We run a travelling science-fiction exhibition and need a motorised display robot for its centre table: six chainsaw-style blades that transform in front of visitors.
It is for show only. It neither grips nor cuts.

1. Quantity: one a year.
2. Motion: the blades start as a flat row, in two groups of three. They fan out by at least 10 degrees each way, each group rolls a quarter turn, and the six close to an evenly spaced ring. Then their chains run and the whole head spins, without end, in one direction.
3. Pace: from fan to ring within 10 seconds; chains at 0.1 m/s or more; head at 40 rpm or more.
4. Space on the table, in every pose: 700 mm long, 400 wide, 450 high. Power units may lie beside it. The tips must reach at least 300 mm ahead of the fixed housing behind the head.
5. Mass: 4.5 kg at most without the mains adapter; one person carries it.
6. Line: no blade tip may sag more than 5 mm in any pose, as visitors look along the row.
7. Power: 24 V and 200 W at most. Nothing on the exhibit itself may carry mains voltage.
8. Stopping: one control at the table stops everything, and no blade may drop. After a stop or a power cut nothing moves until staff restart it from a place away from the blades.
9. Standing: free on a table, or held to a bench by M5 screws from below.
10. Use: indoors and dry, 15 to 30 °C, one show every ten minutes, eight hours a day.
11. Repair: one blade must come off while the other five stay on.
12. Maker: a small prototype workshop. No moulds or press tools for a single copy, and one person assembles it at a bench.

## Design

**Getting from a row to a ring**

1. **Load cases.** I estimate a blade at 0.14 kg with its centre 80 mm ahead of its root, a group at 0.6 kg and the head at 1.45 kg. The worst case for a root is a rolled group: the blade lies on its side and asks 0.14 × 9.81 × 0.08 = 0.11 N m.

2. **Outer blades fold on a low hinge.** The root housings are 33 mm wide over their plaques, so the row has a pitch of 38 mm. A hinge halfway between two blades, on their centre line, brings them to 32.9 mm apart after a 60 degree fold, and the housings collide. With the hinge 17 mm lower they end 49.9 mm apart. That is the side of a regular hexagon of 50 mm radius: an even ring.

3. **The groups slide.** In the ring each roll axis stands 46 mm from the spin axis, and the middle blade 4 mm further out. Fixed there, the two inner blades of the flat row would be 2 × (46 - 38) = 16 mm apart, which can't be. Fixed at 60 mm, the ring is stretched. So one servo turns a double crank of 14 mm radius, and two 27 mm links draw both groups in by 14 mm at 75 degrees. Fully open, crank and links lie in line, so a group can't push the crank back.

**Driving nineteen joints on a turning head**

4. **One drive for each motion.** Thirteen servos (six roots, four folds, two rolls, one spread) and six chain motors ride on the head. Needed against continuous torque:
   - Root: 0.11 against 0.54 / 3 = 0.18 N m. The smaller 0.34 N m servo would hold only 0.11, with no margin.
   - Fold: 0.2 kg at 30 mm, 0.06 N m, against 0.34 / 3 × 27/17 × 0.9 = 0.16. The servo's 17-tooth pinion climbs a fixed 27-tooth sector.
   - Roll: 0.6 kg taken 20 mm off its axis, 0.12 against 0.4 N m.
   - Spread: the groups' weights cancel on the crank. At 50 rpm they pull outward with at most 0.8 N each. In the ring the crank's lever is 15.6 mm, so 2 × 0.8 × 15.6 = 25 N mm, against 0.4 N m.
   - Spin: 1.45 kg about 3 mm out of balance, 0.04 N m, against 0.35 × 2 × 0.9 = 0.63. A 100 rpm motor and a 24 to 48 tooth stage give 50 rpm.

5. **Roots hold without power.** A wave spring presses the carrier's jaw on a cork washer with 45 N. With a friction coefficient of 0.6 and a mean radius of 6.1 mm it holds 0.16 N m, more than the blade's 0.11. Lifting a blade against it takes 0.27 N m, half of the servo's peak.

6. **The step-down is on the head.** All 19 drives stalled draw 24.1 A at 6 V. Fed at 6 V from the body, that needs 13 slip-ring ways of 2 A for each pole. At 24 V it is about 6.8 A with the converters' losses, so a 12-way ring does: five ways for each pole and two for data. The sub board hangs below the hub's rear end and turns 24 V into 6 V.

**Carrying blades that hang far forward**

7. **Roll shaft.** Two flanged 686 bearings run on a 6 mm steel journal. Three blades put 0.42 × 9.81 × 136 = 560 N mm on the shaft's root. Its 3.8 mm neck would see 104 MPa if it carried all of that alone, against a yield of about 400 for cold-drawn free-cutting steel. But each turn of the head reverses that load, so its fatigue strength isn't shown: the neck's sharp corners need a radius, and a sum with notch and preload must follow before release.

8. **Main shaft.** A 14 x 3 stainless tube passes the wires. Two 6001 bearings stand 77 mm apart. The head's 14 N act about 170 mm ahead of the front journal (12 outside, 8 inside, 136 mm³): 2.4 N m, or 18 MPa.

9. **Stand.** The board cover sweeps a radius of 94 mm. Legs of 120 mm and two layers of 20 mm profile put the stand's top at 160; the axis at 280 leaves 26 mm. On its legs alone, 6 N on the tips would tilt it. So two 300 mm lengths of the same profile lie on the table ahead of the front legs and end 1 mm beyond the tips. A 3 mm plate holds each to its leg: 50 N on an outer tip rests almost wholly on one foot and asks 50 × 0.3 = 15 N m of its plate, or 375 N on each of the screws, which stand 40 mm apart. That force runs across the slots, so no nut slides.

**A chain that is seen but does no work**

10. Each chain has 42 nylon links of 9 mm pitch on steel pins. An 8-tooth sprocket at 100 rpm gives 8 × 9 × 100 / 60 = 120 mm/s. The pins are 6.8 mm long in an 8 mm slot, and walls carry the slot on round the sprocket, so no pin can work its way out. A fork at the nose sets the slack over 4 mm of travel.

**Stopping and starting**

11. A toggle beside the right rail breaks two relays: one cuts the head, the other shorts the spin motor, which brakes it. A button in the body's back pulls them in and they hold themselves, so returning power starts nothing.

**Making**

- Carriers, housings, hub bracket (until it is milled, see the sag below), gears of the folds, chain links: PA12, powder-printed. One copy pays for no mould, and the shapes need no draft. Bearing seats are printed small and reamed.
- Bars, body cover and back: PETG, filament-printed. The bar's tip ends in a 1.5 mm land, as a nozzle lays no sharp point.
- Flat pieces: aluminium 5052, laser-cut, tapped where needed; the spread links are acetal.
- Bearing plates: aluminium, milled. One dowel sits in a hole and one in a slot, so the spacing of the dowels can't jam them.
- Shafts, flange and spin gears: turned; the gears are hobbed.
- Stand: 20 x 20 aluminium profile, sawn, drilled and tapped.
- Bought: servos, motors, size 7 rails, bearings, slip ring, switches, converter and a closed 24 V desk adapter.

**Assembly**

1. Bolt up stand, front feet, deck, main board and stop switch.
2. Press the bearings to the shaft's shoulders, slide on both plates, set the spindle on its dowels, and add motor, front and back.
3. Build the hub: servo, cross plate, rails, sliders, crank, links.
4. Hang the carriers, fit the servo boxes from behind, and put the fold pinions on last, with the row flat and the servos at zero.
5. Fix sub board and head to the shaft.
6. Build each blade on its motor panel, then slide it into its carrier.
7. Lay the leads. Those of an outer carrier hang in a bight round the fold's axis and pass the gears in a wrapped duct; the chain leads arch over the hub. Close both covers.

**Service.** A blade is held by two M2 screws and one M3 pivot screw, with its neighbours fanned aside. Its two leads must be freed from ties and wrap and unplugged under the board cover.

**Check against the brief**

The model that follows doesn't yet have the stiffer bracket and carriers, the brakes on folds and rolls, the radii on the roll shafts' necks or the wider stand. The first three hold up its release, and the last its standing free.

- One a year, by one person at a bench: met; no piece needs a mould or die, and each step adds one piece, a set of like ones or a built-up unit.
- Motion: met; 15 degrees each way at the root where 10 are asked, 90 of roll, a ring even to 0.2 mm by geometry, endless spin.
- Pace: straighten 0.3, roll 1.0, spread 1.25, fold 1.0, in all 3.6 s at the set speeds; chains 0.12 m/s; head 50 rpm. To be tested under load.
- Space: met; 600 of 700 mm long, 329 of 400 wide at full fan, about 400 of 450 high over the lead loops as the ring turns. Reach ahead of the body's front cup is 355 mm, and 347 at full fan, where 300 are asked.
- Mass: estimated at 4.0 to 4.3 kg, of which the front feet are 0.36; to be weighed, with the converter, against the 4.5 allowed. The changes below may add 0.2 kg at most.
- Sag: **missed** by estimate. About 3 mm in the flat row and 5 rolled, but nearly 8 when the ring has turned a quarter. The narrow hub bracket and thin carriers cause most of it; nothing touches. The bracket must be milled from aluminium and the carriers thickened on top, as the hub's strap lies close below them, until a new sum, with the nylon's creep in it, gives 4 mm or less. That keeps a fifth of the limit for the guesses in it; the sag is then to be measured. Milled, the bracket also needs cut threads in place of its tapping screws and inserts, rounded inner corners and another hold for the lead ties.
- Power: met; with everything stalled the head takes 24 × 6.8 = 163 W and the converter 24 / 0.9 = 27, about 190 of 200 W, and resettable fuses let no stall on the head last. Mains ends in the adapter.
- Stopping: the restart logic is to be tested; its button is about 280 mm behind the blades. The roots hold by friction, but folds and rolls have only the drag of their gears, so "no blade drops" is **missed** there. They too need cork brakes, for 0.09 and 0.18 N m, which is half as much again as their loads. Lifting then takes 0.15 and 0.3 N m, under a third of their servos' peak. Where cork and springs fit has to be worked out: only 4 mm is free between a roll boss and the cross plate, and 0.5 between a fold's lug and its sector. The stop lever stands at the right rail's rear, beside the fixed body and about 190 mm from the turning board cover; level with that cover it would be only 65 mm away.
- Standing: met on a bench, with M5 threads in the legs. Free on a table it stands on front feet that reach below the tips, so a push down there can't tip it forward. Sideways it is still weak, so standing free stays **missed**: its 40 N act 98 mm inside the left legs' outer edge, so 40 × 98 / 280 = 14 N at the height of the axis tilts it. The left legs and foot must stand further out, for which the width leaves room; how hard a push they must bear is still to be asked of the buyer. Until then it must be bolted down for the public.
- Use: shielded small bearings suit a dry hall; servo heat over a day is to be tested. So is wear: 48 shows a day work the servos, motors and moving leads, and no life is shown for them yet.
- Repair: met, with the work on the leads named above.

design.py (build123d, millimetres) builds the pieces and their assembly, and ends with product, the parts list, where each made piece names the folder of its shop programs. Its other words: bodies: what moves as one, the first standing still; joins: how the copies of a body hold; joints: a tree, each at 0 in the pose drawn; stops: copies that meet at the end of a range; loops: pins that close a linkage; couples: gears, screws, belts and cables; cables: drawn only; order: each copy with the way it comes from, and how far; show: about six seconds of the product at work; beside: lies by the product; yearly: how many are made in a year; spec: the ratings, loads, sizes and flows of such a product; drives: what moves each axis; tools: tool points with their payload. Part 1 of 4:

FILE: design.py
"""Six-blade transforming chainsaw: a display robot whose blades fan, roll, close to a ring, run their chains and spin."""
import math

from build123d import *


# ---------------------------------------------------------------- axes
AXIS_HEIGHT = 280  # spin axis above the table
BLADE_PITCH = 38
GROUP_OFFSET = 60  # spin axis to each roll axis, fully spread
ROLL_DROP = 4  # roll axis below the middle blade's centre line
HINGE_X, HINGE_Z = BLADE_PITCH / 2, -17  # fold hinge, from a blade's centre line
CRANK_RADIUS, LINK_LENGTH = 14, 27
PIN_X = CRANK_RADIUS + LINK_LENGTH  # slider's pin, fully spread
SPREAD_RANGE, SPREAD_RING, ROLL_RANGE, FOLD_RANGE, ROOT_RANGE = 80, 75, 90, 60, 15
FOLD_STOP, ROOT_STOP = FOLD_RANGE + 3, ROOT_RANGE + 3  # hard stops against overtravel
SIDES = {"left": -1, "right": 1}
ROLL_POSE = {"left": 40, "right": 9}
ROOT_POSE = {1: -14, 2: -9, 3: 2, 4: -6, 5: 4, 6: 6}  # blades counted from the left
FOLD_POSE = {1: 22, 2: 0, 3: 0, 4: 0, 5: 0, 6: 0}

# ---------------------------------------------------------------- fasteners
PILOT = {2.2: 1.7, 2.9: 2.3, 3.5: 2.8}  # for tapping screws in plastic
CLEAR = {2: 2.4, 2.2: 2.5, 2.9: 3.2, 3: 3.4, 3.5: 3.9, 4: 4.5, 5: 5.5}
PIVOT_BORE, PIVOT_OD, PIVOT_WIDTH = 3, 8, 4  # bearings 693 and F693 (flanged), with extended inner ring
PIVOT_FLANGE, PIVOT_FLANGE_T, PIVOT_PROUD = 9.5, 0.9, 0.5
ROLL_BEARING, ROLL_FLANGE = (6, 13, 5), (15, 1.1)  # flanged bearing F686: bore, outside, width
MAIN_BEARING = (12, 28, 8)  # 6001
NYLON_PRESS, NYLON_SLIDE, LEAD_IN = 0.06, 0.02, 0.3  # reamed seats in nylon: tight, and for a floating ring; chamfer at the mouth of a seat
PUSH_FIT = 0.3  # printed peg in a printed hole
PEG_TRAVEL = 0.3  # the second peg of a pair sits in a slot, with so much more room each way
MAIN_SEAT, SHAFT_JOURNAL, SHAFT_D, SHAFT_FIT = 28.01, 12.005, 11.98, 12  # H7 seat, k5 journal, the shaft beyond its journals, H7 bore of its hubs

# ---------------------------------------------------------------- servos: the ears' underside on z = 0, output along z
MICRO = dict(length=22.8, width=12.2, ears=32.3, ear_t=2.5, pitch=27.8, across=0, hole=2.3, up=6.8, down=15.9, axis=6.1, boss=11.6, boss_h=4, spline=4.8, teeth=21, spline_h=3, screw=2)  # the ears are opened out for 2.2 screws
STANDARD = dict(length=40.4, width=20, ears=54.5, ear_t=2.5, pitch=49.5, across=10, hole=4.4, up=10, down=16, axis=10.1, boss=13, boss_h=1.6, spline=5.9, teeth=25, spline_h=3.8, screw=3)
SERVO_PLAY = 0.25  # round a case in its window
HORN_WEB = 1.2  # between the spline's end and the horn's face
ARM_REACH, ARM_HOLE, ARM_T = 10, 8, 2  # aluminium micro horn
ROUND_D, ROUND_HOLE = 14, 5  # aluminium round micro horn
DISC_D, DISC_T, DISC_HOLE, DISC_HEIGHT = 20, 3, 7, 4.5  # aluminium disc horn
ROLL_ARM, ROLL_ARM_GAP, ROLL_PIN = 15, 2, 5  # a roll servo's arm: its radius, the gap to the slider, its pin's length

# ---------------------------------------------------------------- blade: origin on the root pivot, tip toward -y
BAR_HALF_H, BAR_HALF_T, BAR_GAP = 14, 7, 4
BAR_REAR, TIP_HIGH, TIP_LOW = -62, -213, -231
TIP_LAND = 1.5  # the nozzle lays no sharp point
BAR_BEVEL = 1.2  # leads the chain in between the plates
BAR_SCREWS = (-128, -171)
TENSION_Y, TENSION_TRAVEL, BAR_SINK = -188, 4, 1.5
SPINE_Y, SPINE_HALF_H = (-180, -68), 8.8  # chain guide
CHAIN_PITCH, SPROCKET_TEETH, RUN_LINKS = 9, 8, 17
SPROCKET_Y = -54
IDLER_Y = SPROCKET_Y - RUN_LINKS * CHAIN_PITCH
CHAIN_RADIUS = CHAIN_PITCH / 2 / math.sin(math.pi / SPROCKET_TEETH)
EYE_R, LINK_SLOT, EYE_OUT, CHEEK_IN, CHEEK_OUT = 2.6, 1, 2, 2.25, 3.4  # a link, from its middle plane outward
LINK_GAP, LINK_BRIDGE, LINK_NOSE = 0.3, 2.5, 0.5
LINK_PIN, PIN_KNURL, PIN_EYE = 1.5, 1.6, 1.6  # steel pin, whose knurled end bites in one cheek; it runs free in the eyes
PIN_GUARD, GUARD_BEVEL = (9.5, 12.8), 0.5  # radii of the walls that keep the pins in round the sprocket, and their lead-in
EYE_Y = (PIN_EYE - LINK_PIN) / 2 - CHAIN_PITCH  # taut, the pins stand one pitch apart
TOOTH_HEIGHT, TOOTH_LENGTH, TOOTH_HALF, TOOTH_FOOT = 13, 6, 2, 3.1  # from the pitch line
SPROCKET_HALF, SPROCKET_TIP, SPROCKET_FLANK, POCKET_PLAY = 0.8, 13, 32, 0.1
SPROCKET_HUB, SPROCKET_SCREW_X, SPROCKET_PLAY, IDLER_HUB = 11, -4.6, 0.1, (7, 2.3)
HOUSING_FRONT, HOUSING_REAR = -81, 16
HOUSING_HALF, CORE_HALF, PANEL_SKIN, PANEL_SEAT = 15.5, 10.5, 1.5, 13.5
PANEL_OUTLINE = [(HOUSING_REAR, -12), (HOUSING_REAR, 20), (-8, 20), (HOUSING_FRONT, 23), (HOUSING_FRONT, -BAR_HALF_H), (-30, -BAR_HALF_H)]
PANEL_SCREWS, PANEL_VENT, PANEL_SEAM = [(11.5, 3), (-20.5, -3.5)], (-50, 5), 0.8
BAR_BOLTS = [(-75, 4), (-75, -4)]
BAR_PEGS, BAR_PEG_D, NUT_SEAT = [(-65.5, 4.5), (-65.5, -4.5)], 4, 9.5
PEG_D, IDLER_PIN, PIN_GROOVE = 3, 10, 1.3
HOOD_PEGS = [(-14, 15.5), (-56, 17)]
HOOD_REAR, HOOD_NOSE, HOOD_TOP, HOOD_FOOT = -6.5, -65, 33, 13
FRAME_FRONT, FRAME_FLOOR, PIVOT_BOSS = -24, -14, 8.2
ROOT_SEAT, ROOT_ROOM = 6, 0.4  # root servo's ears, and the room under its case
LEAD_Z = -6  # root servo's lead
MOTOR_FACE, MOTOR_T, MOTOR_H = 4, 10, 12  # right-angle N20 gear motor
MOTOR_NOSE, MOTOR_BOX, MOTOR_CAN = 6, 18, 15
MOTOR_SHAFT, MOTOR_FLAT, MOTOR_SHAFT_L = 3, 2.5, 10
CLAMP_Y, CLAMP_Z, CLAMP_SEAT = -33, 9.5, 7.5
FERRULE_D, FERRULE_Z = 6, (19, 25)
CHAIN_LEAD = (11.5, -76)  # the corrugated lead enters the top of the motor panel here

# ---------------------------------------------------------------- carriers: same origin as their blade
CARRIER_HALF, CARRIER_REAR = 10, 84
TOP_Z, JAW_Z, JAW_D, JAW_HOLES = (21, 25), (-18.5, -15), 17, (4, 13)
BRAKE_BORE, BRAKE_D, SPRING_D, SPRING_HEIGHT, SPRING_WIRE = 8.5, 16, 12, 2.5, (1.2, 0.3)  # a root's friction washer and its wave spring, as fitted
SPRING_Z = JAW_Z[1] - PIVOT_WIDTH - PIVOT_PROUD  # the bearing's inner ring sets the spring's height
STOP_X, STOP_Z, GROOVE_Z, GROOVE_D, GROOVE_DEPTH = 3, 9, 6, 6, 1.3  # root stops under the top plate, and a lead's way below them
KEEL_Z, LEAD_WAY = 19, 4  # ribs under an outer carrier's top plate, and the gap between them
WALL_Y = (21, 21 + PIVOT_WIDTH)
LUG_Y, LUG_R = (CARRIER_REAR - PIVOT_WIDTH, CARRIER_REAR), 6
TAB_X, TAB_Y, LAMP_Y = 22, 77, 25
CAGE_FRONT, FOLD_SEAT, CAGE_BOTTOM = 68, 73.5, -13.5
FOLD_MODULE, PINION_TEETH, SECTOR_TEETH = 1.5, 17, 27
FOLD_CENTRES = FOLD_MODULE * (PINION_TEETH + SECTOR_TEETH) / 2
FOLD_ANGLE = math.degrees(math.acos(HINGE_X / FOLD_CENTRES))
FOLD_SERVO_Z = HINGE_Z + FOLD_CENTRES * math.sin(math.radians(FOLD_ANGLE))
GEAR_Y = (CARRIER_REAR + PIVOT_PROUD, 90.5)
STAY_Y, STAY_T = WALL_Y[1] + PIVOT_PROUD, 3
STAY_EYE, STAY_SCREW, STAY_LUG = (15, 40), (7.5, 12), 8
STAY_BLOCK, BLOCK_LENGTH, BLOCK_SCREW, STAY_SPACER = 10, 9, 3, 6
WEB_HALF, WEB_END, WEB_WINDOW = 3.2, 41.2, ((28.5, 38), (5.5, 17))  # from the roll boss up to the top plate, with a way for three leads
BOSS_D, BOSS_END, END_FLOAT = 19, 40, 0.3  # roll bearings' boss
TIE_POST, TIE_X, TIE_AT, CARRIER_BUNDLE = (33, 18), 12, (35.6, 14.4), 12  # for the leads that pass under a middle carrier
BOX_HALF, BOX_TOP, BOX_BOTTOM, BOX_UNDER = 12.5, 39, -25, 20
BOX_FRONT = STAY_Y + STAY_T + BLOCK_LENGTH + STAY_SPACER
BULKHEAD_FRONT, EAR_T = 70, 4
BOX_SCREW = (8.5, 73.5)
TONGUE_SCREW, TONGUE_T = (4.5, 35), 3.5
HOOK_Y, HOOK_Z, HOOK_WAY, HOOK_WALL, HOOK_SLIT = 73.1, -7, 3.8, 1.2, 1  # the hooks that guide the servo leads round each fold hinge
DUCT_AT, DUCT_Y, DUCT_WALL, WRAP_D = (17.5, 12), 82.5, 1.4, 5  # the duct that takes them past the gears, in spiral wrap
DUCT_TIE_Y, DUCT_PEG = 79.6, 2.5

# ---------------------------------------------------------------- hub: origin on the spin axis
CROSS_Y, CROSS_T, CROSS_HALF, CROSS_Z = 44, 4, 67, (-20, 15.5)
CROSS_BACK = CROSS_Y + CROSS_T
RAIL_Z, RAIL_X, RAIL_LENGTH, RAIL_PITCH = -13.5, 36, 45, 15  # size 7 miniature rail
CARRIAGE_H, CARRIAGE_X, CARRIAGE_HOLES = 8, -15, (8, 12)
SLIDER_Y, SLIDER_T = CROSS_BACK + CARRIAGE_H, 8
COLLAR_D, ROLL_SLOT = 8, (6.05, 3)  # the slot of the roll arm's pin: width, and length between centres
CRANK_Y, CRANK_T, LINK_T, SLEEVE_D, SLEEVE_L = 36, 3, 2.5, 6, 3
CAP_X, CAP_Y, CAP_TOP, CAP_SCREW = (10.5, 59), (42, 57), 18.5, (50, 11)
STRAP_Y, STRAP_HALF, STRAP_W, STRAP_T, STRAP_SCREWS = 51, 38, 8, 2, (-33, -20, 20, 33)
BRACKET_HALF, BRACKET_TOP, BRACKET_BOTTOM, BRACKET_BLOCK, BRACKET_REAR = 10, 27.5, -41, 95, 107
BRACKET_SCREW, PINION_WAY, PINION_WAY_Y = (7.5, 24), 7.5, (82, 94)
SERVO_FRAME_HALF = 12.5
FLANGE_D, FLANGE_T, FLANGE_PCD, FLANGE_SPREAD = 42, 5, 30, 20
FLANGE_HUB, FLANGE_HUB_END, SLEEVE_OD, SET_SCREW_Y = 22, 122, 16, 117.5
BOARD_T, BOARD_INSET = 1.6, 4
SUB_HALF, SUB_TOP, SUB_R, SUB_Y = 52, -27, 91, 98  # round about the spin axis, so that its cover passes the stand with 25 mm to spare
HUB_TIE, HUB_BUNDLE, TIE_BAR = (18, 102, 23), 13, 13
TRAY_TIE, TRAY_BUNDLE, TRAY_POST = (38, 106, -18), 15, 4
TRAY_Y, TRAY_T, TRAY_HALF, TRAY_RIM, TRAY_TONGUE, TRAY_SCREWS = 94, 1.6, 59.7, 1.3, 3, [(0, 78), (0, 88)]
COVER_BACK, COVER_WALL, COVER_SCREW, COVER_SEAT, COVER_MOUTH = 115, 1.4, (56, -52), (102, 104), (20, 48)  # 25 mm ahead of the body

# ---------------------------------------------------------------- rear body
BODY_HALF, BODY_TOP, BODY_Y, BODY_WALL, BODY_CHAMFER = 45, 42, (140, 301), 2.5, 6
FLOOR_Z, FLOOR_HALF, FLOOR_Y = (-43, -39), 42, (143, 298)
NOSE_D, NOSE_FRONT = 46, 124
POD_OUT, POD_HALF, POD_LENGTH, POD_PLAQUE, POD_BEVEL, BODY_BEVEL = 22, 32, 85, 2, 6, 1.5
PLATE_T, FRONT_PLATE_Y, REAR_PLATE_Y, PLATE_HALF = 10, 143, 222, 22
FOOT_SCREW, FOOT_DOWEL, DOWEL_D, DOWEL_LENGTH = 9, 17, 3, 10  # either side of each bearing plate's middle
DOWEL_PRESS, DOWEL_SLIDE, SEAT_DEPTH = 2.98, 3.02, 8.1  # reamed; the two seats leave the spindle 0.2 of end float
SHAFT_Y, SHAFT_TUBE, SHAFT_BORE, SHAFT_FLAT, FLAT_LENGTH = (97, 252), 14, 8, 5.6, 6
SPIGOT_D, SPIGOT_LENGTH, HOSE_WALL, HOSE_LENGTH = 10, 5.5, 1.3, 18  # the hose that turns the slip ring's rotor
SPIN_MODULE, WHEEL_TEETH, DRIVER_TEETH, SPIN_ANGLE = 1, 48, 24, 40
SPIN_CENTRES = SPIN_MODULE * (WHEEL_TEETH + DRIVER_TEETH) / 2
WHEEL_HUB, DRIVER_HUB, DRIVER_BORE, HUB_LENGTH, SPIN_FACE, WHEEL_NOSE = 22, 16, 6.02, 8, 6, 1
SPIN_OFFSET, SPIN_PCD, SPIN_SCREWS, SPIN_SINK = 7, 31, (-60, 60), 4.5  # 37 mm gear motor
INDEX_R, INDEX_D = 19, 5
RING_Y, RING_PCD, RING_FLANGE_T, ROTOR_D, ROTOR_LENGTH = 266, 35, 2.5, 7.8, 9  # 22 mm slip ring capsule
BACK_T = 3
END_FEET, BACK_FEET, FOOT_HEIGHT = (27, 148), (30, 292), 10
SIDE_SCREW_Z, BACK_SCREWS = -35.5, (36, 34)  # the cover's screws
FLOOR_PORT, FLOOR_GROMMET, BACK_GROMMET = (-24, 182), (20, 15), (12, 8)  # a grommet's hole and bore
START_AT, START_D, START_DEPTH, START_TABS = (-14, -27), 12, 23, 2.5  # 12 mm panel button in the back, out of the head's reach

# ---------------------------------------------------------------- stand: 20 x 20 profile, slot 6
PROFILE, LEG_LENGTH, RAIL_RUN = 20, 120, 300
STAND_X, STAND_Y = (-82, 18, 134), (78, 358)
STAND_TOP = LEG_LENGTH + 2 * PROFILE
SLOT_LIP, CORE_HOLE, TAP_DEPTH = 1.6, 4.2, 14
DECK_RIGHT, DECK_Y, DECK_T, DECK_BOLT_Y = 44, (132, 300), 4, 288
CLIP_AT, CLIP_D, CLIP_T, CLIP_SCREW = (25, 224), 7, 1.2, 11.5  # P-clip, which squeezes the harness of 7.3
POST_Y = (205, 268)
POST_LENGTH = AXIS_HEIGHT + FLOOR_Z[0] - STAND_TOP - DECK_T
MAIN_BOARD, MAIN_AT, MAIN_LIFT = (104, 56), (-12, 165), 6
SWITCH_PLATE, SWITCH_T, SWITCH_Y, SWITCH_REACH, SWITCH_TURN = 32, 3, 280, 34, -20  # beside the fixed body, well behind the turning head
SWITCH_CASE, SWITCH_BUSH, SWITCH_LUGS, LUG_LENGTH, LEVER_LEAN = (13.2, 7.9, 9.7), 9, (-4.7, 0), 4.2, 12.5
LEG_SCREW_Z = 108
FOOT_PLATE_T, FOOT_PLATE_HOLES = 3, [(0, 0), (0, 40), (20, 0), (60, 0)]  # two on the leg, then two on the front foot
PAD_X, PAD_Y, PAD_T = (-66, 60), (92, 316), 15
SUPPLY, SUPPLY_STEP, SUPPLY_AT, SUPPLY_TURN = (78, 40, 30), 13, (190, 44), -13
ADAPTER, ADAPTER_AT, ADAPTER_RELIEF, CORD_D = (170, 72, 38), (390, 270), 16, 6.2

CUT = Mode.SUBTRACT
LOW = (Align.CENTER, Align.CENTER, Align.MIN)


# ================================================================ features
def plane(axis, level):
    """A sketch plane across an axis. Its coordinates are (y, z) for X, (x, z) for Y and (x, y) for Z."""
    return {"X": Plane.YZ.offset(level), "Y": Plane.XZ.offset(-level), "Z": Plane.XY.offset(level)}[axis]


def push(axis, sketch, span, mode=Mode.ADD):
    """Extrudes a flat sketch along an axis, from one level to another."""
    way = {"X": (1, 0, 0), "Y": (0, 1, 0), "Z": (0, 0, 1)}[axis]
    extrude(plane(axis, min(span)) * sketch, amount=max(span) - min(span), dir=way, mode=mode)


def outline(points, radius=0):
    with BuildSketch(mode=Mode.PRIVATE) as flat:
        with BuildLine():
            Polyline(*points, close=True)
        make_face()
        if radius:
            fillet(flat.vertices(), radius)
    return flat.sketch


def discs(centres, d):
    with BuildSketch(mode=Mode.PRIVATE) as flat:
        with Locations(*centres):
            Circle(d / 2)
    return flat.sketch


def slot(a, b, width):
    with BuildSketch(mode=Mode.PRIVATE) as flat:
        with Locations(((a[0] + b[0]) / 2, (a[1] + b[1]) / 2)):
            SlotCenterToCenter(math.dist(a, b), width, rotation=math.degrees(math.atan2(b[1] - a[1], b[0] - a[0])))
    return flat.sketch


def prism(axis, points, span, mode=Mode.ADD):
    push(axis, outline(points), span, mode)


def rods(axis, centres, d, span, mode=Mode.ADD):
    push(axis, discs(centres, d), span, mode)


def holes(axis, centres, d, span):
    rods(axis, centres, d, span, CUT)


def block(x, y, z, mode=Mode.ADD):
    with Locations((min(x), min(y), min(z))):
        Box(abs(x[1] - x[0]), abs(y[1] - y[0]), abs(z[1] - z[0]), align=(Align.MIN,) * 3, mode=mode)


def spin(profile, mode=Mode.ADD):
    """Revolves (radius, z) points about z."""
    revolve(Plane.XZ * outline(profile), Axis.Z, mode=mode)


def both(half):
    return -half, half


def pair(x, other):
    return [(-x, other), (x, other)]


def symmetric(half):
    """An outline from its +x half."""
    return half + [(-x, v) for x, v in reversed(half) if x]


def polar(radius, angle, centre=(0, 0)):
    return centre[0] + radius * math.cos(math.radians(angle)), centre[1] + radius * math.sin(math.radians(angle))


def hexagon(across_flats):
    return outline([polar(across_flats / math.sqrt(3), 60 * k) for k in range(6)])


def gear_outline(module, teeth, backlash):
    """Involute spur teeth, 20 degrees, one tooth on +x."""
    pitch = module * teeth / 2
    base, tip, root = pitch * math.cos(math.radians(20)), pitch + module, pitch - 1.25 * module
    involute = lambda r: math.tan(math.acos(base / r)) - math.acos(base / r)
    half = lambda r: math.degrees((math.pi * module / 2 - backlash) / (2 * pitch) + involute(pitch) - involute(max(r, base)))
    start = max(base, root)
    radii = [start + (tip - start) * (k / 4) ** 1.5 for k in range(5)]
    edges = []
    for k in range(teeth):
        a, step = 360 * k / teeth, 360 / teeth
        for way in (-1, 1):
            edges.append(Edge.make_spline([Vector(polar(r, a + way * half(r))) for r in radii]))
            if start > root:
                edges.append(Edge.make_line(polar(root, a + way * half(start)), polar(start, a + way * half(start))))
        edges.append(Edge.make_three_point_arc(polar(tip, a - half(tip)), polar(tip, a), polar(tip, a + half(tip))))
        edges.append(Edge.make_three_point_arc(polar(root, a + half(start)), polar(root, a + step / 2), polar(root, a + step - half(start))))
    return Face(Wire.combine(edges)[0])


def spline_points(servo, grip=0):
    """A servo's serrated output."""
    r, n = (servo["spline"] - grip) / 2, servo["teeth"]
    return [polar(r - 0.25 * (k % 2), 180 * k / n) for k in range(2 * n)]


def spline_outline(servo, grip=0):
    return outline(spline_points(servo, grip))


def case_span(servo, play=SERVO_PLAY):
    """The case's ends along its length, from the output's axis."""
    return servo["axis"] - servo["length"] - play, servo["axis"] + play


def ear_span(servo, play=SERVO_PLAY):
    middle = servo["axis"] - servo["length"] / 2
    return middle - servo["ears"] / 2 - play, middle + servo["ears"] / 2 + play


def ear_holes(servo):
    """(along, across) of each ear hole, from the output's axis."""
    middle = servo["axis"] - servo["length"] / 2
    return [(middle + a, b) for a in both(servo["pitch"] / 2) for b in sorted(set(both(servo["across"] / 2)))]


def spline_top(servo):
    return servo["up"] + servo["boss_h"] + servo["spline_h"]


def lead_in(axis, mouth, face, inward):
    """Chamfers the mouth of a bore or pocket; `mouth` gives its outline with so much more all round."""
    loft([plane(axis, face) * mouth(LEAD_IN), plane(axis, face + inward * LEAD_IN) * mouth(0)], mode=CUT)


def seat(axis, centre, d, face, depth):
    """A bore with a lead-in; the sign of the depth is its direction."""
    holes(axis, [centre], d, (face, face + depth))
    with Locations(plane(axis, face) * Pos(*centre) * Rot(0 if (depth > 0) == (axis != "Y") else 180, 0, 0)):
        Cone(d / 2 + LEAD_IN, d / 2, LEAD_IN, align=LOW, mode=CUT)


def window(u, v):
    return lambda more: outline([(min(u) - more, min(v) - more), (max(u) + more, min(v) - more), (max(u) + more, max(v) + more), (min(u) - more, max(v) + more)])


def pivot_seat(axis, centre, flange_face, inward):
    """A through seat for a flanged pivot bearing, its flange sunk flush."""
    holes(axis, [centre], PIVOT_FLANGE + 0.4, (flange_face, flange_face + inward * PIVOT_FLANGE_T))
    seat(axis, centre, PIVOT_OD - NYLON_PRESS, flange_face + inward * PIVOT_FLANGE_T, inward * (PIVOT_WIDTH - PIVOT_FLANGE_T))


def lead_hook(wall, side, z):
    """A hook on an upright wall; the leads go in edgewise by its slit."""
    out = lambda *x: [wall + side * v for v in x]
    block(out(0, HOOK_WAY + HOOK_WALL), [HOOK_Y + y for y in both(HOOK_WAY / 2 + HOOK_WALL)], z)
    block(out(0, HOOK_WAY), [HOOK_Y + y for y in both(HOOK_WAY / 2)], z, CUT)
    block(out(0, HOOK_SLIT), (HOOK_Y - HOOK_WAY, HOOK_Y), z, CUT)


def segment(half, top, radius):
    """The part of a disc round the spin axis that lies below a level, cut to a width."""
    with BuildSketch(mode=Mode.PRIVATE) as flat:
        Circle(radius)
        with Locations((0, top)):
            Rectangle(2 * half, radius, align=(Align.CENTER, Align.MAX), mode=Mode.INTERSECT)
        fillet(flat.vertices(), 2 + radius - SUB_R)
    return flat.sketch


def board_holes(size):
    return [(x, y) for x in both(size[0] / 2 - BOARD_INSET) for y in both(size[1] / 2 - BOARD_INSET)]


ROLL_SEAT = SLIDER_Y + SLIDER_T + ROLL_ARM_GAP + HORN_WEB + spline_top(STANDARD)  # y of the roll servo's ears
ROLL_EARS = [(b, -ROLL_DROP - a) for a, b in ear_holes(STANDARD)]
SPREAD_SEAT = CRANK_Y + CRANK_T + HORN_WEB + spline_top(STANDARD)
SPREAD_EARS = [(b, a) for a, b in ear_holes(STANDARD)]
FLANGE_HOLES = [polar(FLANGE_PCD / 2, a + b) for a in (90, 270) for b in both(FLANGE_SPREAD)]
SPIN_SHAFT = polar(SPIN_CENTRES, SPIN_ANGLE)
SPIN_MOTOR = polar(SPIN_CENTRES - SPIN_OFFSET, SPIN_ANGLE)
SPIN_HOLES = [polar(SPIN_PCD / 2, SPIN_ANGLE + a, SPIN_MOTOR) for a in SPIN_SCREWS]
PLATE_FEET = lambda x: [p for y in (FRONT_PLATE_Y, REAR_PLATE_Y) for p in pair(x, y + PLATE_T / 2)]
RING_HOLES = [polar(RING_PCD / 2, a) for a in (90, 210, 330)]
RAIL_HOLES = [RAIL_X + k * RAIL_PITCH for k in (-1, 0, 1)]
SLIDER_HOLES = [(CARRIAGE_X + x, RAIL_Z + z) for x in both(CARRIAGE_HOLES[0] / 2) for z in both(CARRIAGE_HOLES[1] / 2)]
SUB_HOLES = pair(SUB_HALF - BOARD_INSET, SUB_TOP - BOARD_INSET) + [(0, BOARD_INSET - SUB_R)]


# ================================================================ blade
def bar_side(side):
    """One side of the bar; every inner edge that the chain crosses is bevelled."""
    inner, bevel = side * BAR_GAP, side * (BAR_GAP + BAR_BEVEL)
    nose = [(TIP_HIGH, BAR_HALF_H), (TIP_LOW, TIP_LAND - BAR_HALF_H)]
    prism("X", [(BAR_REAR, BAR_HALF_H), *nose, (TIP_LOW, -BAR_HALF_H), (BAR_REAR, -BAR_HALF_H)], (inner, side * BAR_HALF_T))
    for edge in (-1, 1):
        prism("Y", [(inner, edge * (BAR_HALF_H - BAR_BEVEL)), (bevel, edge * BAR_HALF_H), (inner, edge * BAR_HALF_H)], (TIP_LOW, BAR_REAR), CUT)
        prism("Z", [(inner, BAR_REAR - BAR_BEVEL), (bevel, BAR_REAR), (inner, BAR_REAR)], (edge * (SPINE_HALF_H - 1), edge * BAR_HALF_H), CUT)
    loft([outline([(inner, y + BAR_BEVEL), (bevel, y), (inner, y)]).moved(Pos(0, 0, z)) for y, z in nose], mode=CUT)
    push("X", tension_slot(PEG_D + PUSH_FIT, IDLER_Y), (side * BAR_GAP, side * (BAR_GAP + PIN_GROOVE)), CUT)  # guides the idler's pin


def peg_holes(pegs, d, span):
    """A hole for the first peg, and for the second a slot that points at it."""
    first, second = (Vector(peg) for peg in pegs)
    ends = [second + (second - first).normalized() * travel for travel in both(PEG_TRAVEL)]
    holes("X", pegs[:1], d + PUSH_FIT, span)
    push("X", slot(*[(end.X, end.Y) for end in ends], d + PUSH_FIT), span, CUT)


def bar_holes():
    through = both(BAR_HALF_T)
    holes("X", [(y, 0) for y in BAR_SCREWS], CLEAR[3], through)
    holes("X", BAR_BOLTS, CLEAR[2], through)
    peg_holes(BAR_PEGS, BAR_PEG_D, through)
    push("X", tension_slot(CLEAR[3]), through, CUT)


def tension_slot(width, y=TENSION_Y):
    return slot((y - TENSION_TRAVEL / 2, 0), (y + TENSION_TRAVEL / 2, 0), width)


def make_bar_plate():
    with BuildPart() as plate:
        bar_side(1)
        bar_holes()
        sunk = (BAR_HALF_T - BAR_SINK, BAR_HALF_T)
        holes("X", [(y, 0) for y in BAR_SCREWS], 6.2, sunk)
        push("X", tension_slot(7.4), sunk, CUT)
    return plate.part


def make_spine_plate():
    with BuildPart() as plate:
        bar_side(-1)
        push("X", outline([(y, z) for y, z in zip((*SPINE_Y, *SPINE_Y[::-1]), (-SPINE_HALF_H,) * 2 + (SPINE_HALF_H,) * 2)], 3), both(BAR_GAP))
        for front, rear in ((BAR_SCREWS[1] + 11, BAR_SCREWS[0] - 11), (BAR_SCREWS[0] + 11, BAR_BOLTS[0][0] - 11)):
            push("X", slot((front, 0), (rear, 0), 13), both(BAR_GAP), CUT)  # lightening pockets
        bar_holes()
    return plate.part


def chain_pins():
    """(y, z) of each pin round the loop: forward along the top, back along the bottom."""
    step, turn = 360 / SPROCKET_TEETH, SPROCKET_TEETH // 2
    top = [(SPROCKET_Y - k * CHAIN_PITCH, CHAIN_RADIUS) for k in range(RUN_LINKS)]
    nose = [polar(CHAIN_RADIUS, 90 + k * step, (IDLER_Y, 0)) for k in range(turn)]
    bottom = [(IDLER_Y + k * CHAIN_PITCH, -CHAIN_RADIUS) for k in range(RUN_LINKS)]
    heel = [polar(CHAIN_RADIUS, 270 + k * step, (SPROCKET_Y, 0)) for k in range(turn)]
    return top + nose + bottom + heel


def link_places():
    pins = chain_pins()
    return [Location((0, *a), (math.degrees(math.atan2(b[1] - a[1], b[0] - a[0])) - 180, 0, 0)) for a, b in zip(pins, pins[1:] + pins[:1])]


def make_chain_link():
    """A cranked link: two cheeks that grip the pin at the origin, two eyes one pitch toward -y, and a saw tooth that bridges the sprocket's slot."""
    near, far, middle = -EYE_R - LINK_GAP, EYE_R + LINK_GAP - CHAIN_PITCH, -CHAIN_PITCH / 2
    with BuildPart() as link:
        rods("X", [(0, 0)], 2 * EYE_R, both(CHEEK_OUT))
        chamfer(link.edges().filter_by(GeomType.CIRCLE), LINK_GAP)
        block(both(CHEEK_OUT), (far, 0), both(EYE_R))
        block(both(CHEEK_IN), (near, EYE_R), both(EYE_R), CUT)
        block(both(CHEEK_OUT), (far, near), (EYE_R, TOOTH_FOOT))
        for side in (-1, 1):  # a ramp on each leading corner
            prism("Z", [(side * CHEEK_OUT, far + 2 * LINK_NOSE), (side * CHEEK_OUT, far), (side * (CHEEK_OUT - LINK_NOSE), far)], (-EYE_R, TOOTH_FOOT), CUT)
        rods("X", [(-CHAIN_PITCH, 0)], 2 * EYE_R, both(EYE_OUT))
        block(both(EYE_OUT), (-CHAIN_PITCH, far), both(EYE_R))
        block(both(LINK_SLOT), (-2 * CHAIN_PITCH, far), both(EYE_R), CUT)
        block(both(LINK_SLOT), (far, near), (-EYE_R, LINK_BRIDGE), CUT)
        holes("X", [(0, 0)], LINK_PIN, both(CHEEK_OUT))
        holes("X", [(EYE_Y, 0)], PIN_EYE, both(EYE_OUT))
        with BuildSketch(Plane.XY.offset(TOOTH_FOOT)):
            with Locations((0, middle)):
                Rectangle(2 * TOOTH_HALF, TOOTH_LENGTH)
        with BuildSketch(Plane.XY.offset(TOOTH_HEIGHT)):
            with Locations((0, middle)):
                Rectangle(1, 1.2)
        loft()
    return link.part


def make_chain_pins():
    """The 42 loose pins of one chain, on which its wheels pull."""
    with BuildPart() as pins:
        rods("X", chain_pins(), LINK_PIN, both(CHEEK_OUT))
        rods("X", chain_pins(), PIN_KNURL, (CHEEK_IN, CHEEK_OUT))
    return pins.part


def sprocket_disc():
    """Its teeth taper to their tips, and take the bare middle of each pin."""
    r, root = LINK_PIN / 2 + POCKET_PLAY, CHAIN_RADIUS - LINK_PIN / 2
    revolve(outline([(-SPROCKET_HALF, 0), (SPROCKET_HALF, 0), (SPROCKET_HALF, root), (SPROCKET_HALF / 2, SPROCKET_TIP), (-SPROCKET_HALF / 2, SPROCKET_TIP), (-SPROCKET_HALF, root)]), Axis.X)
    low, high = (polar(r, way * (90 + SPROCKET_FLANK), (CHAIN_RADIUS, 0)) for way in (-1, 1))
    with BuildSketch(mode=Mode.PRIVATE) as pocket:
        add(discs([(CHAIN_RADIUS, 0)], 2 * r))
        add(outline([low, polar(3, -SPROCKET_FLANK, low), polar(3, SPROCKET_FLANK, high), high]))
    for k in range(SPROCKET_TEETH):
        push("X", Rot(0, 0, 360 * k / SPROCKET_TEETH) * pocket.sketch, both(SPROCKET_HALF), CUT)


def motor_flat(play=0):
    """The chain motor's D shaft, 3 mm and 2.5 over the flat."""
    with BuildSketch(mode=Mode.PRIVATE) as flat:
        Circle(MOTOR_SHAFT / 2 + play)
        with Locations((0, MOTOR_FLAT - MOTOR_SHAFT / 2 + play)):
            Rectangle(2 * MOTOR_SHAFT, MOTOR_SHAFT, align=(Align.CENTER, Align.MIN), mode=CUT)
    return flat.sketch


SPROCKET_X = (MOTOR_FACE - MOTOR_SHAFT_L - 1, MOTOR_FACE - 0.9)  # set 0.1 off the motor's boss


def make_sprocket():
    with BuildPart() as sprocket:
        sprocket_disc()
        rods("X", [(0, 0)], SPROCKET_HUB, SPROCKET_X)
        push("X", motor_flat(SPROCKET_PLAY), SPROCKET_X, CUT)  # a push fit; the flat drives it
        seat("X", (0, 0), MOTOR_SHAFT + 2 * SPROCKET_PLAY, SPROCKET_X[1], -0.5)
        holes("Z", [(SPROCKET_SCREW_X, 0)], 1.6, (0, SPROCKET_HUB))  # sintered at core size and tapped M2: a set screw holds it in the chain's plane
    return sprocket.part


def make_idler():
    with BuildPart() as idler:
        sprocket_disc()
        rods("X", [(0, 0)], IDLER_HUB[0], both(IDLER_HUB[1]))
        holes("X", [(0, 0)], PEG_D + PUSH_FIT, both(IDLER_HUB[1]))
    return idler.part


def make_tension_fork():
    rear, crotch = TENSION_Y + 5, IDLER_Y + SPROCKET_TIP + 1
    with BuildPart() as fork:
        prism("X", [(rear, -8), (rear, 8), (crotch, 8), (IDLER_Y, 5), (IDLER_Y, -5), (crotch, -8)], both(BAR_GAP))
        rods("X", [(IDLER_Y, 0)], 10, both(BAR_GAP))
        block(both(IDLER_HUB[1] + 0.2), (IDLER_Y - 6, crotch), both(9), CUT)
        holes("X", [(IDLER_Y, 0)], PEG_D + PUSH_FIT, both(BAR_GAP))
        holes("X", [(TENSION_Y, 0)], CLEAR[3], both(BAR_GAP))
    return fork.part


def side_panel():
    """The +x side of the root housing: a ribbed shell with a stepped face."""
    inside, skin = CORE_HALF, HOUSING_HALF - PANEL_SKIN
    prism("X", PANEL_OUTLINE, (inside, HOUSING_HALF))
    prism("X", [(14, -10), (14, 18), (-8, 18), (BAR_REAR, 20), (BAR_REAR, -12), (-30, -12)], (inside, skin), CUT)
    prism("X", [(BAR_REAR - 1, -BAR_HALF_H), (BAR_REAR - 1, 22), (HOUSING_FRONT, 23), (HOUSING_FRONT, -BAR_HALF_H)], (BAR_HALF_T, inside))  # grips the bar
    for low, high in ((-12, -7.5), (7.5, 12)):
        block((BAR_HALF_T, skin), (HOUSING_FRONT + 2, BAR_REAR - 3), (low, high), CUT)
    rods("X", BAR_PEGS, BAR_PEG_D, (BAR_GAP + 0.5, BAR_HALF_T))
    rods("X", PANEL_SCREWS, 9, (inside, skin))
    rods("X", HOOD_PEGS, 7, (inside, skin))
    strip = lambda more: [(0, -12), (0, more), (-58 - more, more - 1), (-61 - more, -13), (-30, -13)]
    prism("X", strip(PANEL_SEAM), (HOUSING_HALF - 0.4, HOUSING_HALF), CUT)  # long strip, with a seam along its top and front
    prism("X", strip(0), (HOUSING_HALF - 0.4, HOUSING_HALF + 0.4))
    prism("X", [(15, -11.5), (15, -1), (8, -1), (8, 8), (1, 8), (-1, -11.5)], (HOUSING_HALF, HOUSING_HALF + 1))  # rear plaque
    holes("X", PANEL_SCREWS, CLEAR[2.9], (inside, HOUSING_HALF))
    prism("Z", [(HOUSING_HALF + 1, 11), (HOUSING_HALF + 1, HOUSING_REAR), (HOUSING_HALF - 0.4, HOUSING_REAR)], both(TOP_Z[0]), CUT)  # clears its neighbour when fanned
    holes("X", PANEL_SCREWS, 6, (PANEL_SEAT, HOUSING_HALF + 1))
    peg_holes(HOOD_PEGS, PEG_D, (inside, skin - 0.5))
    holes("X", BAR_BOLTS, CLEAR[2], (BAR_HALF_T, HOUSING_HALF))


def pin_guard(back, bore=0):
    """Carries the bar's inner face on round the sprocket, so that no pin can slide out of its link."""
    front, outer = BAR_REAR + PUSH_FIT, PIN_GUARD[1]
    with BuildSketch(mode=Mode.PRIVATE) as wall:
        add(slot((HOUSING_FRONT, 0), (SPROCKET_Y, 0), 2 * outer))
        if bore:
            add(slot((HOUSING_FRONT, 0), (SPROCKET_Y, 0), 2 * bore), mode=CUT)
        add(window((front, 0), both(outer))(0), mode=Mode.INTERSECT)
    push("X", wall.sketch, (BAR_GAP, back))
    prism("Z", [(BAR_GAP, front + GUARD_BEVEL), (BAR_GAP + GUARD_BEVEL, front), (BAR_GAP, front)], both(outer), CUT)


def make_motor_panel():
    skin, nose = HOUSING_HALF - PANEL_SKIN, SPROCKET_Y - MOTOR_NOSE
    with BuildPart() as panel:
        side_panel()
        prism("X", [(-64, -13.5), (-64, -7), (-80, -7), (-80, -13.5)], (HOUSING_HALF, HOUSING_HALF + 0.6))  # front plaque
        block((CLAMP_SEAT, skin), (nose - 2, CLAMP_Y + 4), both(MOTOR_H / 2 + 2))  # motor cradle
        pin_guard(CLAMP_SEAT + 1.5)
        rods("X", [(CLAMP_Y, z) for z in both(CLAMP_Z)], 6, (CLAMP_SEAT, skin))
        block((MOTOR_FACE, skin), (nose - SERVO_PLAY, CLAMP_Y + 5), both(MOTOR_H / 2 + SERVO_PLAY), CUT)
        holes("X", [(CLAMP_Y, z) for z in both(CLAMP_Z)], PILOT[2.2], (CLAMP_SEAT, skin))
        holes("X", BAR_BOLTS, 4.4, (PANEL_SEAT, HOUSING_HALF))
        holes("Z", [CHAIN_LEAD], FERRULE_D + 0.1, (14, 24))  # socket of the corrugated lead
        block((BAR_HALF_T, skin), (CHAIN_LEAD[1] - 2, BAR_REAR + 1), (9, 19), CUT)  # wire way
    return panel.part


def make_plain_panel():
    with BuildPart() as panel:
        side_panel()
        rods("X", [(SPROCKET_Y, 0)], 6, (PUSH_FIT - SPROCKET_X[0], HOUSING_HALF - PANEL_SKIN))  # keeps the sprocket on
        pin_guard(HOUSING_HALF - PANEL_SKIN, PIN_GUARD[0])
        holes("X", [PANEL_VENT], 1.5, (CORE_HALF, HOUSING_HALF))
        for bolt in BAR_BOLTS:
            push("X", Pos(*bolt) * hexagon(4 + PUSH_FIT), (NUT_SEAT, HOUSING_HALF), CUT)  # holds an M2 nut
        mirror(about=Plane.YZ, mode=Mode.REPLACE)
    return panel.part


def make_motor_clamp():
    span, outer = (CLAMP_Y - 3, CLAMP_Y + 3), MOTOR_H / 2 + 1.3
    with BuildPart() as clamp:
        block((MOTOR_FACE - 1.4, CLAMP_SEAT), span, both(outer))
        block((CLAMP_SEAT - 2, CLAMP_SEAT), span, both(CLAMP_Z + 3))
        block((MOTOR_FACE, CLAMP_SEAT), span, both(MOTOR_H / 2 + SERVO_PLAY), CUT)
        holes("X", [(CLAMP_Y, z) for z in both(CLAMP_Z)], CLEAR[2.2], (MOTOR_FACE, CLAMP_SEAT))
    return clamp.part


def make_root_frame():
    """Open on its -x side, where the servo slides in with its lead; the plain panel closes it."""
    well = (ROOT_SEAT - MICRO["down"] - ROOT_ROOM, ROOT_SEAT)
    with BuildPart() as frame:
        prism("X", [(FRAME_FRONT, FRAME_FLOOR), (HOUSING_REAR - 1, FRAME_FLOOR), (HOUSING_REAR, FRAME_FLOOR + 1), (HOUSING_REAR, ROOT_SEAT), (FRAME_FRONT, ROOT_SEAT)], both(CORE_HALF))
        block(both(CORE_HALF), (HOUSING_REAR - 3, HOUSING_REAR), (ROOT_SEAT, 18))
        block((-CORE_HALF, MICRO["width"] / 2 + SERVO_PLAY), case_span(MICRO), well, CUT)
        lead_in("X", window(case_span(MICRO), well), -CORE_HALF, 1)
        block(both(CORE_HALF), (-14, 4), (well[0], 2), CUT)
        block((-CORE_HALF, 3), (0, HOUSING_REAR), (LEAD_Z - 2.5, LEAD_Z + 2.5), CUT)  # the lead's slot
        holes("Z", [(0, a) for a, _ in ear_holes(MICRO)], PILOT[2.2], (-0.5, ROOT_SEAT))
        rods("Z", [(0, 0)], PIVOT_BOSS, (FRAME_FLOOR - PIVOT_PROUD, FRAME_FLOOR))  # centres the friction washer
        seat("Z", (0, 0), 4, FRAME_FLOOR - PIVOT_PROUD, 4 + PIVOT_PROUD)  # M3 insert
        for side in (-1, 1):
            holes("X", PANEL_SCREWS, PILOT[2.9], (side * 3, side * CORE_HALF))
    return frame.part


def make_hood():
    half, waist, shoulder = CORE_HALF - 0.1, 6.5, 23.2
    with BuildPart() as hood:
        prism("X", [(HOOD_REAR, HOOD_FOOT), (HOOD_REAR, 27), (-11, HOOD_TOP), (HOOD_NOSE, HOOD_TOP), (-76, shoulder), (BAR_REAR + 0.5, shoulder), (BAR_REAR + 0.5, HOOD_FOOT)], both(half))
        for side in (-1, 1):
            flank = lambda points: [(side * x, y) for x, y in points]
            prism("Y", flank([(9, HOOD_TOP), (half, shoulder + 2), (half, HOOD_TOP)]), (-76, HOOD_REAR), CUT)
            prism("Z", flank([(waist, HOOD_REAR), (waist, -14), (9, -17), (11, -17), (11, HOOD_REAR)]), (shoulder + 2, HOOD_TOP), CUT)  # rear tongue
            prism("Z", flank([(11, -40), (9, -40), (waist, -44), (waist, -54), (9, -57), (11, -57)]), (shoulder + 2, HOOD_TOP), CUT)  # waist
            prism("Z", flank([(11, -60), (7, -60), (7, -77), (11, -77)]), (shoulder, HOOD_TOP), CUT)  # nose
        block(both(12), (-60, -57), (shoulder, HOOD_TOP - 1))  # cross rib
        prism("X", [(-77, HOOD_FOOT), (-77, HOOD_TOP - 2), (-13, HOOD_TOP - 2), (-9, 26), (-9, HOOD_FOOT)], both(5), CUT)  # tunnel for the teeth
        block(both(half - 1.6), (BAR_REAR, HOOD_REAR), (HOOD_FOOT, TOP_Z[0] + 0.5), CUT)
        for side in (-1, 1):
            rods("X", HOOD_PEGS, PEG_D, (side * half, side * (half + 2.6)))
    return hood.part


# ================================================================ carriers
def clevis(rear):
    """Top plate and lower jaw, between which a blade's root swings. The horn sets its height, and the bearing floats in the jaw."""
    front, way, lean = -4.5, 2.2, math.radians(ROOT_STOP)
    prism("Z", symmetric([(7, front), (12, -2.5), (12, 15), (CARRIER_HALF, 18), (CARRIER_HALF, rear)]), TOP_Z)
    prism("X", [(front, TOP_Z[0] + 1), (front + 2, TOP_Z[0]), (front, TOP_Z[0])], both(12), CUT)  # lead-in for the horn
    prism("Z", symmetric([(way + 1.5, front), (way, front + 2), (way, 0)]), (TOP_Z[0], TOP_Z[0] + 2), CUT)  # guides the head of the horn's screw
    for side in (-1, 1):
        prism("Z", [(side * x, y) for x, y in ((way, 3.4), (3.4, way), (6, way), (6, 7), (way, 7))], (TOP_Z[0] - 1.4, TOP_Z[0]))  # the horn stops against these
        face = [(side * x, HOUSING_REAR / math.cos(lean) + x * math.tan(lean)) for x in (STOP_X, CARRIER_HALF)]
        prism("Z", face + [(side * CARRIER_HALF, WALL_Y[0]), (side * STOP_X, WALL_Y[0])], (STOP_Z, TOP_Z[0]))  # the housing's rear face stops here
    prism("Z", symmetric([(JAW_D / 2, 0), (CARRIER_HALF, WALL_Y[0])]), JAW_Z)
    rods("Z", [(0, 0)], JAW_D, JAW_Z)
    prism("X", [(-JAW_D / 2, JAW_Z[1] - 0.6), (1 - JAW_D / 2, JAW_Z[1]), (-JAW_D / 2, JAW_Z[1])], both(JAW_D), CUT)  # lead-in for the friction washer
    spring_seat = SPRING_Z + SPRING_HEIGHT
    seat("Z", (0, 0), SPRING_D + 0.5, JAW_Z[0], spring_seat - JAW_Z[0])
    seat("Z", (0, 0), PIVOT_OD + NYLON_SLIDE, spring_seat, JAW_Z[1] - spring_seat)
    holes("Z", pair(*JAW_HOLES), 2, JAW_Z)
    holes("Z", pair(ARM_HOLE, 0), CLEAR[2], TOP_Z)
    holes("Z", [(0, ARM_HOLE)], 1.5, TOP_Z)
    holes("Z", [(0, 0)], 2 * way, TOP_Z)  # over the horn's screw

def outer_carrier():
    """With its hinge on the -x side. It bridges the cross member; the servo slides in from +x with its lead."""
    hinge, width = (-HINGE_X, HINGE_Z), (-MICRO["width"] / 2 - SERVO_PLAY, CARRIER_HALF)
    up = lambda span: (FOLD_SERVO_Z + span[0], FOLD_SERVO_Z + span[1])
    clevis(CARRIER_REAR)
    block((-TAB_X, -CARRIER_HALF), (TAB_Y, CARRIER_REAR), TOP_Z)  # stop of the flat row
    block(both(CARRIER_HALF), WALL_Y, (JAW_Z[0], TOP_Z[0]))
    block(both(CARRIER_HALF), (WALL_Y[1], WALL_Y[1] + 2), (TOP_Z[0] - 2, TOP_Z[0]))  # blends the wall into the top plate
    holes("X", [(WALL_Y[1] + 2, TOP_Z[0] - 2)], 4, both(CARRIER_HALF))
    keel = [(CAGE_FRONT, KEEL_Z), (CAGE_FRONT, TOP_Z[0]), (WALL_Y[1], TOP_Z[0])]  # two ribs carry the blade's weight over the bridge
    prism("X", [(WALL_Y[1], JAW_Z[1]), (29, 2), (31.5, 13), (36.5, 17.2), (41.5, KEEL_Z), *keel], (-CARRIER_HALF, -LEAD_WAY / 2))
    prism("X", [(WALL_Y[1], KEEL_Z - 2), (WALL_Y[1] + 2, KEEL_Z), *keel], (LEAD_WAY / 2, CARRIER_HALF - 3))
    prism("Y", [(-CARRIER_HALF, CAGE_BOTTOM), (7, CAGE_BOTTOM), (CARRIER_HALF, CAGE_BOTTOM + 4), (CARRIER_HALF, TOP_Z[0]), (-CARRIER_HALF, TOP_Z[0])], (CAGE_FRONT, CARRIER_REAR))
    for span, foot in ((WALL_Y, JAW_Z[0]), (LUG_Y, CAGE_BOTTOM)):
        prism("Y", [(-CARRIER_HALF, 2), polar(LUG_R, 150, hinge), polar(LUG_R, 290, hinge), (-3, foot), (-3, foot + 2)], span)
        rods("Y", [hinge], 2 * LUG_R, span)
    side, corner = BOX_HALF - HINGE_X, BOX_BOTTOM - HINGE_Z
    push("Y", Pos(*hinge) * Rot(0, 0, FOLD_STOP) * outline([(1 - LUG_R, -2), (side, corner + 2.5), (side, corner), (-3, corner - 1), (4, -4), (0, 0)]), LUG_Y)  # heel: stops the fold on the servo box's side
    block(width, (CAGE_FRONT, FOLD_SEAT), up(case_span(MICRO)), CUT)
    block(width, (FOLD_SEAT, CARRIER_REAR), up(ear_span(MICRO)), CUT)
    block((6, CARRIER_HALF), (FOLD_SEAT, CARRIER_REAR), (CAGE_BOTTOM, 0), CUT)
    lead_in("X", window((CAGE_FRONT, FOLD_SEAT), up(case_span(MICRO))), CARRIER_HALF, -1)
    holes("Y", [(0, FOLD_SERVO_Z + a) for a, _ in ear_holes(MICRO)], PILOT[2.2], (CAGE_FRONT, FOLD_SEAT))
    pivot_seat("Y", hinge, WALL_Y[0], 1)
    pivot_seat("Y", hinge, LUG_Y[1], -1)
    push("Y", slot((1.5, LEAD_Z - 2), (1.5, LEAD_Z + 6), 7), WALL_Y, CUT)  # passes the root servo's plug
    lead_hook(-CARRIER_HALF, -1, (HOOK_Z, 8))


def make_right_carrier():
    with BuildPart() as carrier:
        outer_carrier()
    return carrier.part


def make_left_carrier():
    with BuildPart() as carrier:
        outer_carrier()
        mirror(about=Plane.YZ, mode=Mode.REPLACE)
    return carrier.part


def make_middle_carrier():
    """The whole group hangs on its roll boss: the wall and a web with a window make a closed frame from there to the top plate."""
    axis, (flange, flange_t) = [(0, -ROLL_DROP)], ROLL_FLANGE
    with BuildPart() as carrier:
        clevis(BOSS_END + 2)
        block(both(CARRIER_HALF), (WALL_Y[0], STAY_Y), (JAW_Z[0], TOP_Z[0]))
        block(both(8), (STAY_Y, BOSS_END), (17, TOP_Z[0]))
        rods("Y", axis, BOSS_D, (STAY_Y, BOSS_END))
        prism("X", [(STAY_Y, 0), (BOSS_END, 0), (BOSS_END, WEB_WINDOW[1][0]), (WEB_END, WEB_WINDOW[1][0] + 2), (WEB_END, TOP_Z[0]), (STAY_Y, TOP_Z[0])], both(WEB_HALF))
        with BuildSketch(plane("X", 0)):
            with Locations(tuple(sum(span) / 2 for span in WEB_WINDOW)):
                RectangleRounded(*[high - low for low, high in WEB_WINDOW], 2.5)
        extrude(amount=WEB_HALF, both=True, mode=CUT)
        rods("Y", pair(*STAY_SCREW), STAY_LUG, (WALL_Y[0], STAY_Y))
        for face, inward in ((WALL_Y[0], 1), (BOSS_END, -1)):
            holes("Y", axis, flange + 0.4, (face, face + inward * flange_t))
            seat("Y", axis[0], ROLL_BEARING[1] - NYLON_PRESS, face + inward * flange_t, inward * ROLL_JOURNAL / 2)
        for centre in pair(*STAY_SCREW):
            seat("Y", centre, 4, STAY_Y, WALL_Y[0] - STAY_Y)  # M3 insert
        for side in (-1, 1):
            rods("X", [TIE_POST], PEG_D, (side * (WEB_HALF + 2), side * (TIE_X + 2)))
            holes("X", [(WALL_Y[0] + GROOVE_DEPTH - GROOVE_D / 2, GROOVE_Z)], GROOVE_D, (side * (WEB_HALF + 2), side * BOX_HALF))
            rods("X", [TIE_POST], PEG_D + 1, (side * (TIE_X + 2.6), side * (TIE_X + 1.6)))
        holes("Z", pair(*TONGUE_SCREW), PILOT[2.9], (17, TOP_Z[1]))
    return carrier.part


def make_hinge_stay():
    """Two stays from the top of the servo box to the front fold hinges, tied by a rung; a lug on each is screwed to the carrier, either side of its web."""
    with BuildPart() as stay:
        with BuildSketch():
            for side in (-1, 1):
                eye, hinge = (side * STAY_EYE[0], STAY_EYE[1]), (side * HINGE_X, HINGE_Z)
                add(slot(eye, hinge, 4))
                add(discs([hinge], 9))
                with Locations(eye):
                    RectangleRounded(STAY_BLOCK, STAY_BLOCK, 1)
                lug = [(side * x, STAY_SCREW[1]) for x in (STAY_SCREW[0], STAY_EYE[0] + 2)]
                add(discs(lug[:1], STAY_LUG))
                add(outline([(x, z + step * STAY_LUG / 2) for step in (-1, 1) for x, z in lug[::-step]]))
            with Locations((0, HINGE_Z)):
                Rectangle(2 * HINGE_X, 5)
            add(discs(pair(*STAY_EYE) + pair(*STAY_SCREW), CLEAR[3]), mode=CUT)
            add(discs(pair(HINGE_X, HINGE_Z), 3), mode=CUT)  # M3
        extrude(amount=STAY_T)
    return stay.part


def make_stay_block():
    """Behind each eye of the stay; a screw in its top locks the stay's bolt."""
    with BuildPart() as stay_block:
        Box(STAY_BLOCK, STAY_BLOCK, BLOCK_LENGTH, align=LOW)
        holes("Z", [(0, 0)], CLEAR[3], (0, BLOCK_LENGTH))
        holes("Y", [(0, BLOCK_SCREW)], 2, (0, STAY_BLOCK))  # M2
    return stay_block.part


def lead_duct(side):
    """Holds an outer carrier's leads above the sector and beside the pinion. Their wrap snaps in from above, and is tied to the peg."""
    (x, z), bore = DUCT_AT, WRAP_D + 0.4
    span, peg = (DUCT_Y, GEAR_Y[1]), [(side * x, z - (WRAP_D + DUCT_PEG) / 2)]
    block((side * BOX_HALF, side * (x + bore / 2 + DUCT_WALL)), span, (z - WRAP_D / 2 - DUCT_PEG, z + bore / 2 + DUCT_WALL))
    rods("Y", peg, DUCT_PEG, (DUCT_TIE_Y - 2.5, DUCT_Y))
    rods("Y", [(side * x, peg[0][1] - 0.7)], DUCT_PEG, (DUCT_TIE_Y - 2.5, DUCT_TIE_Y - 1.5))
    seat("Y", (side * x, z), bore, span[1], span[0] - span[1])
    block([side * x + v for v in both(0.35 * WRAP_D)], span, (z, z + bore), CUT)


def make_servo_box():
    inner, ledge = STANDARD["width"] / 2 + SERVO_PLAY, ROLL_SEAT - STANDARD["ear_t"]
    up = lambda span: (-ROLL_DROP - span[1], -ROLL_DROP - span[0])
    with BuildPart() as box:
        # two fixed sectors, on which the outer carriers' pinions climb
        teeth = Pos(HINGE_X, HINGE_Z) * Rot(0, 0, FOLD_ANGLE + 180 / SECTOR_TEETH) * gear_outline(FOLD_MODULE, SECTOR_TEETH, 0.15)
        push("Y", teeth, GEAR_Y)
        prism("Y", [(BOX_HALF, BOX_BOTTOM), (24, BOX_BOTTOM), (45, -32), (45, 10), (BOX_HALF, 10)], GEAR_Y, Mode.INTERSECT)
        mirror(about=Plane.YZ)
        prism("X", [(BOX_FRONT, BOX_UNDER), (BOX_FRONT, BOX_TOP), (GEAR_Y[1], BOX_TOP), (GEAR_Y[1], BOX_BOTTOM), (BULKHEAD_FRONT, BOX_BOTTOM), (BULKHEAD_FRONT, 10), (BULKHEAD_FRONT - 6, BOX_UNDER)], both(BOX_HALF))
        block(both(BLADE_PITCH - TAB_X - 0.6), (TAB_Y - 2, GEAR_Y[0]), (TOP_Z[0], BOX_TOP))  # stops the carriers' tabs, a degree past the flat row
        block(both(9), (STAY_Y + STAY_T + 1, BOX_FRONT), (TOP_Z[1], TOP_Z[1] + TONGUE_T))
        ears = (BOX_FRONT, BOX_FRONT + EAR_T)
        for side in (-1, 1):
            push("Y", slot((side * STAY_EYE[0], STAY_EYE[1]), (side * 10, 32), 8), ears)
            lead_hook(side * BOX_HALF, side, (HOOK_Z, HOOK_Z + 5))
            lead_duct(side)
        block(both(inner), (BOX_FRONT + 3, BULKHEAD_FRONT), (0, BOX_TOP - 3), CUT)
        block(both(8.5), (50, 69), (BOX_TOP - 3, BOX_TOP), CUT)  # window
        block(both(inner), (BULKHEAD_FRONT, ledge), up(case_span(STANDARD)), CUT)
        block(both(inner), (ledge, GEAR_Y[1]), up(ear_span(STANDARD)), CUT)
        lead_in("Y", window(both(inner), up(case_span(STANDARD))), ledge, -1)
        prism("X", [(TAB_Y - 1, BOX_TOP), (GEAR_Y[1], BOX_TOP), (GEAR_Y[1], TOP_Z[1])], both(BLADE_PITCH), CUT)  # sloping back
        holes("Y", ROLL_EARS, PILOT[3.5], (BULKHEAD_FRONT, ledge))
        holes("Y", pair(*STAY_EYE), CLEAR[3], ears)
        holes("Y", pair(*STAY_EYE), 9, (ears[1], ears[1] + 6))  # room for the nuts
        for centre in pair(HINGE_X, HINGE_Z):
            seat("Y", centre, SLEEVE_D - NYLON_PRESS, GEAR_Y[1], GEAR_Y[0] - GEAR_Y[1])  # a metal sleeve takes the hinge screw's clamp
        holes("Z", pair(*BOX_SCREW), PILOT[2.2], (BOX_TOP - 9, BOX_TOP))
        holes("Z", pair(*TONGUE_SCREW), CLEAR[2.9], (TOP_Z[1], TOP_Z[1] + TONGUE_T))
    return box.part


PINION_FACE = GEAR_Y[1] - GEAR_Y[0] - 0.3
PINION_SEAT = MICRO["spline_h"] - 0.5


def make_fold_pinion():
    """Centred on a round metal horn, and screwed to it."""
    tip = FOLD_MODULE * (PINION_TEETH + 2) / 2
    with BuildPart() as pinion:
        push("Z", gear_outline(FOLD_MODULE, PINION_TEETH, 0.15), (0, PINION_FACE))
        spin([(tip - 1.5, 0), (tip + 0.5, 0), (tip + 0.5, 1)], CUT)  # leads the teeth into the sector
        seat("Z", (0, 0), ROUND_D + 0.2, 0, PINION_SEAT + HORN_WEB)
        holes("Z", pair(ROUND_HOLE, 0), CLEAR[2], (0, PINION_FACE))
        holes("Z", [(0, 0)], 4.4, (0, PINION_FACE))  # over the horn's screw
    return pinion.part
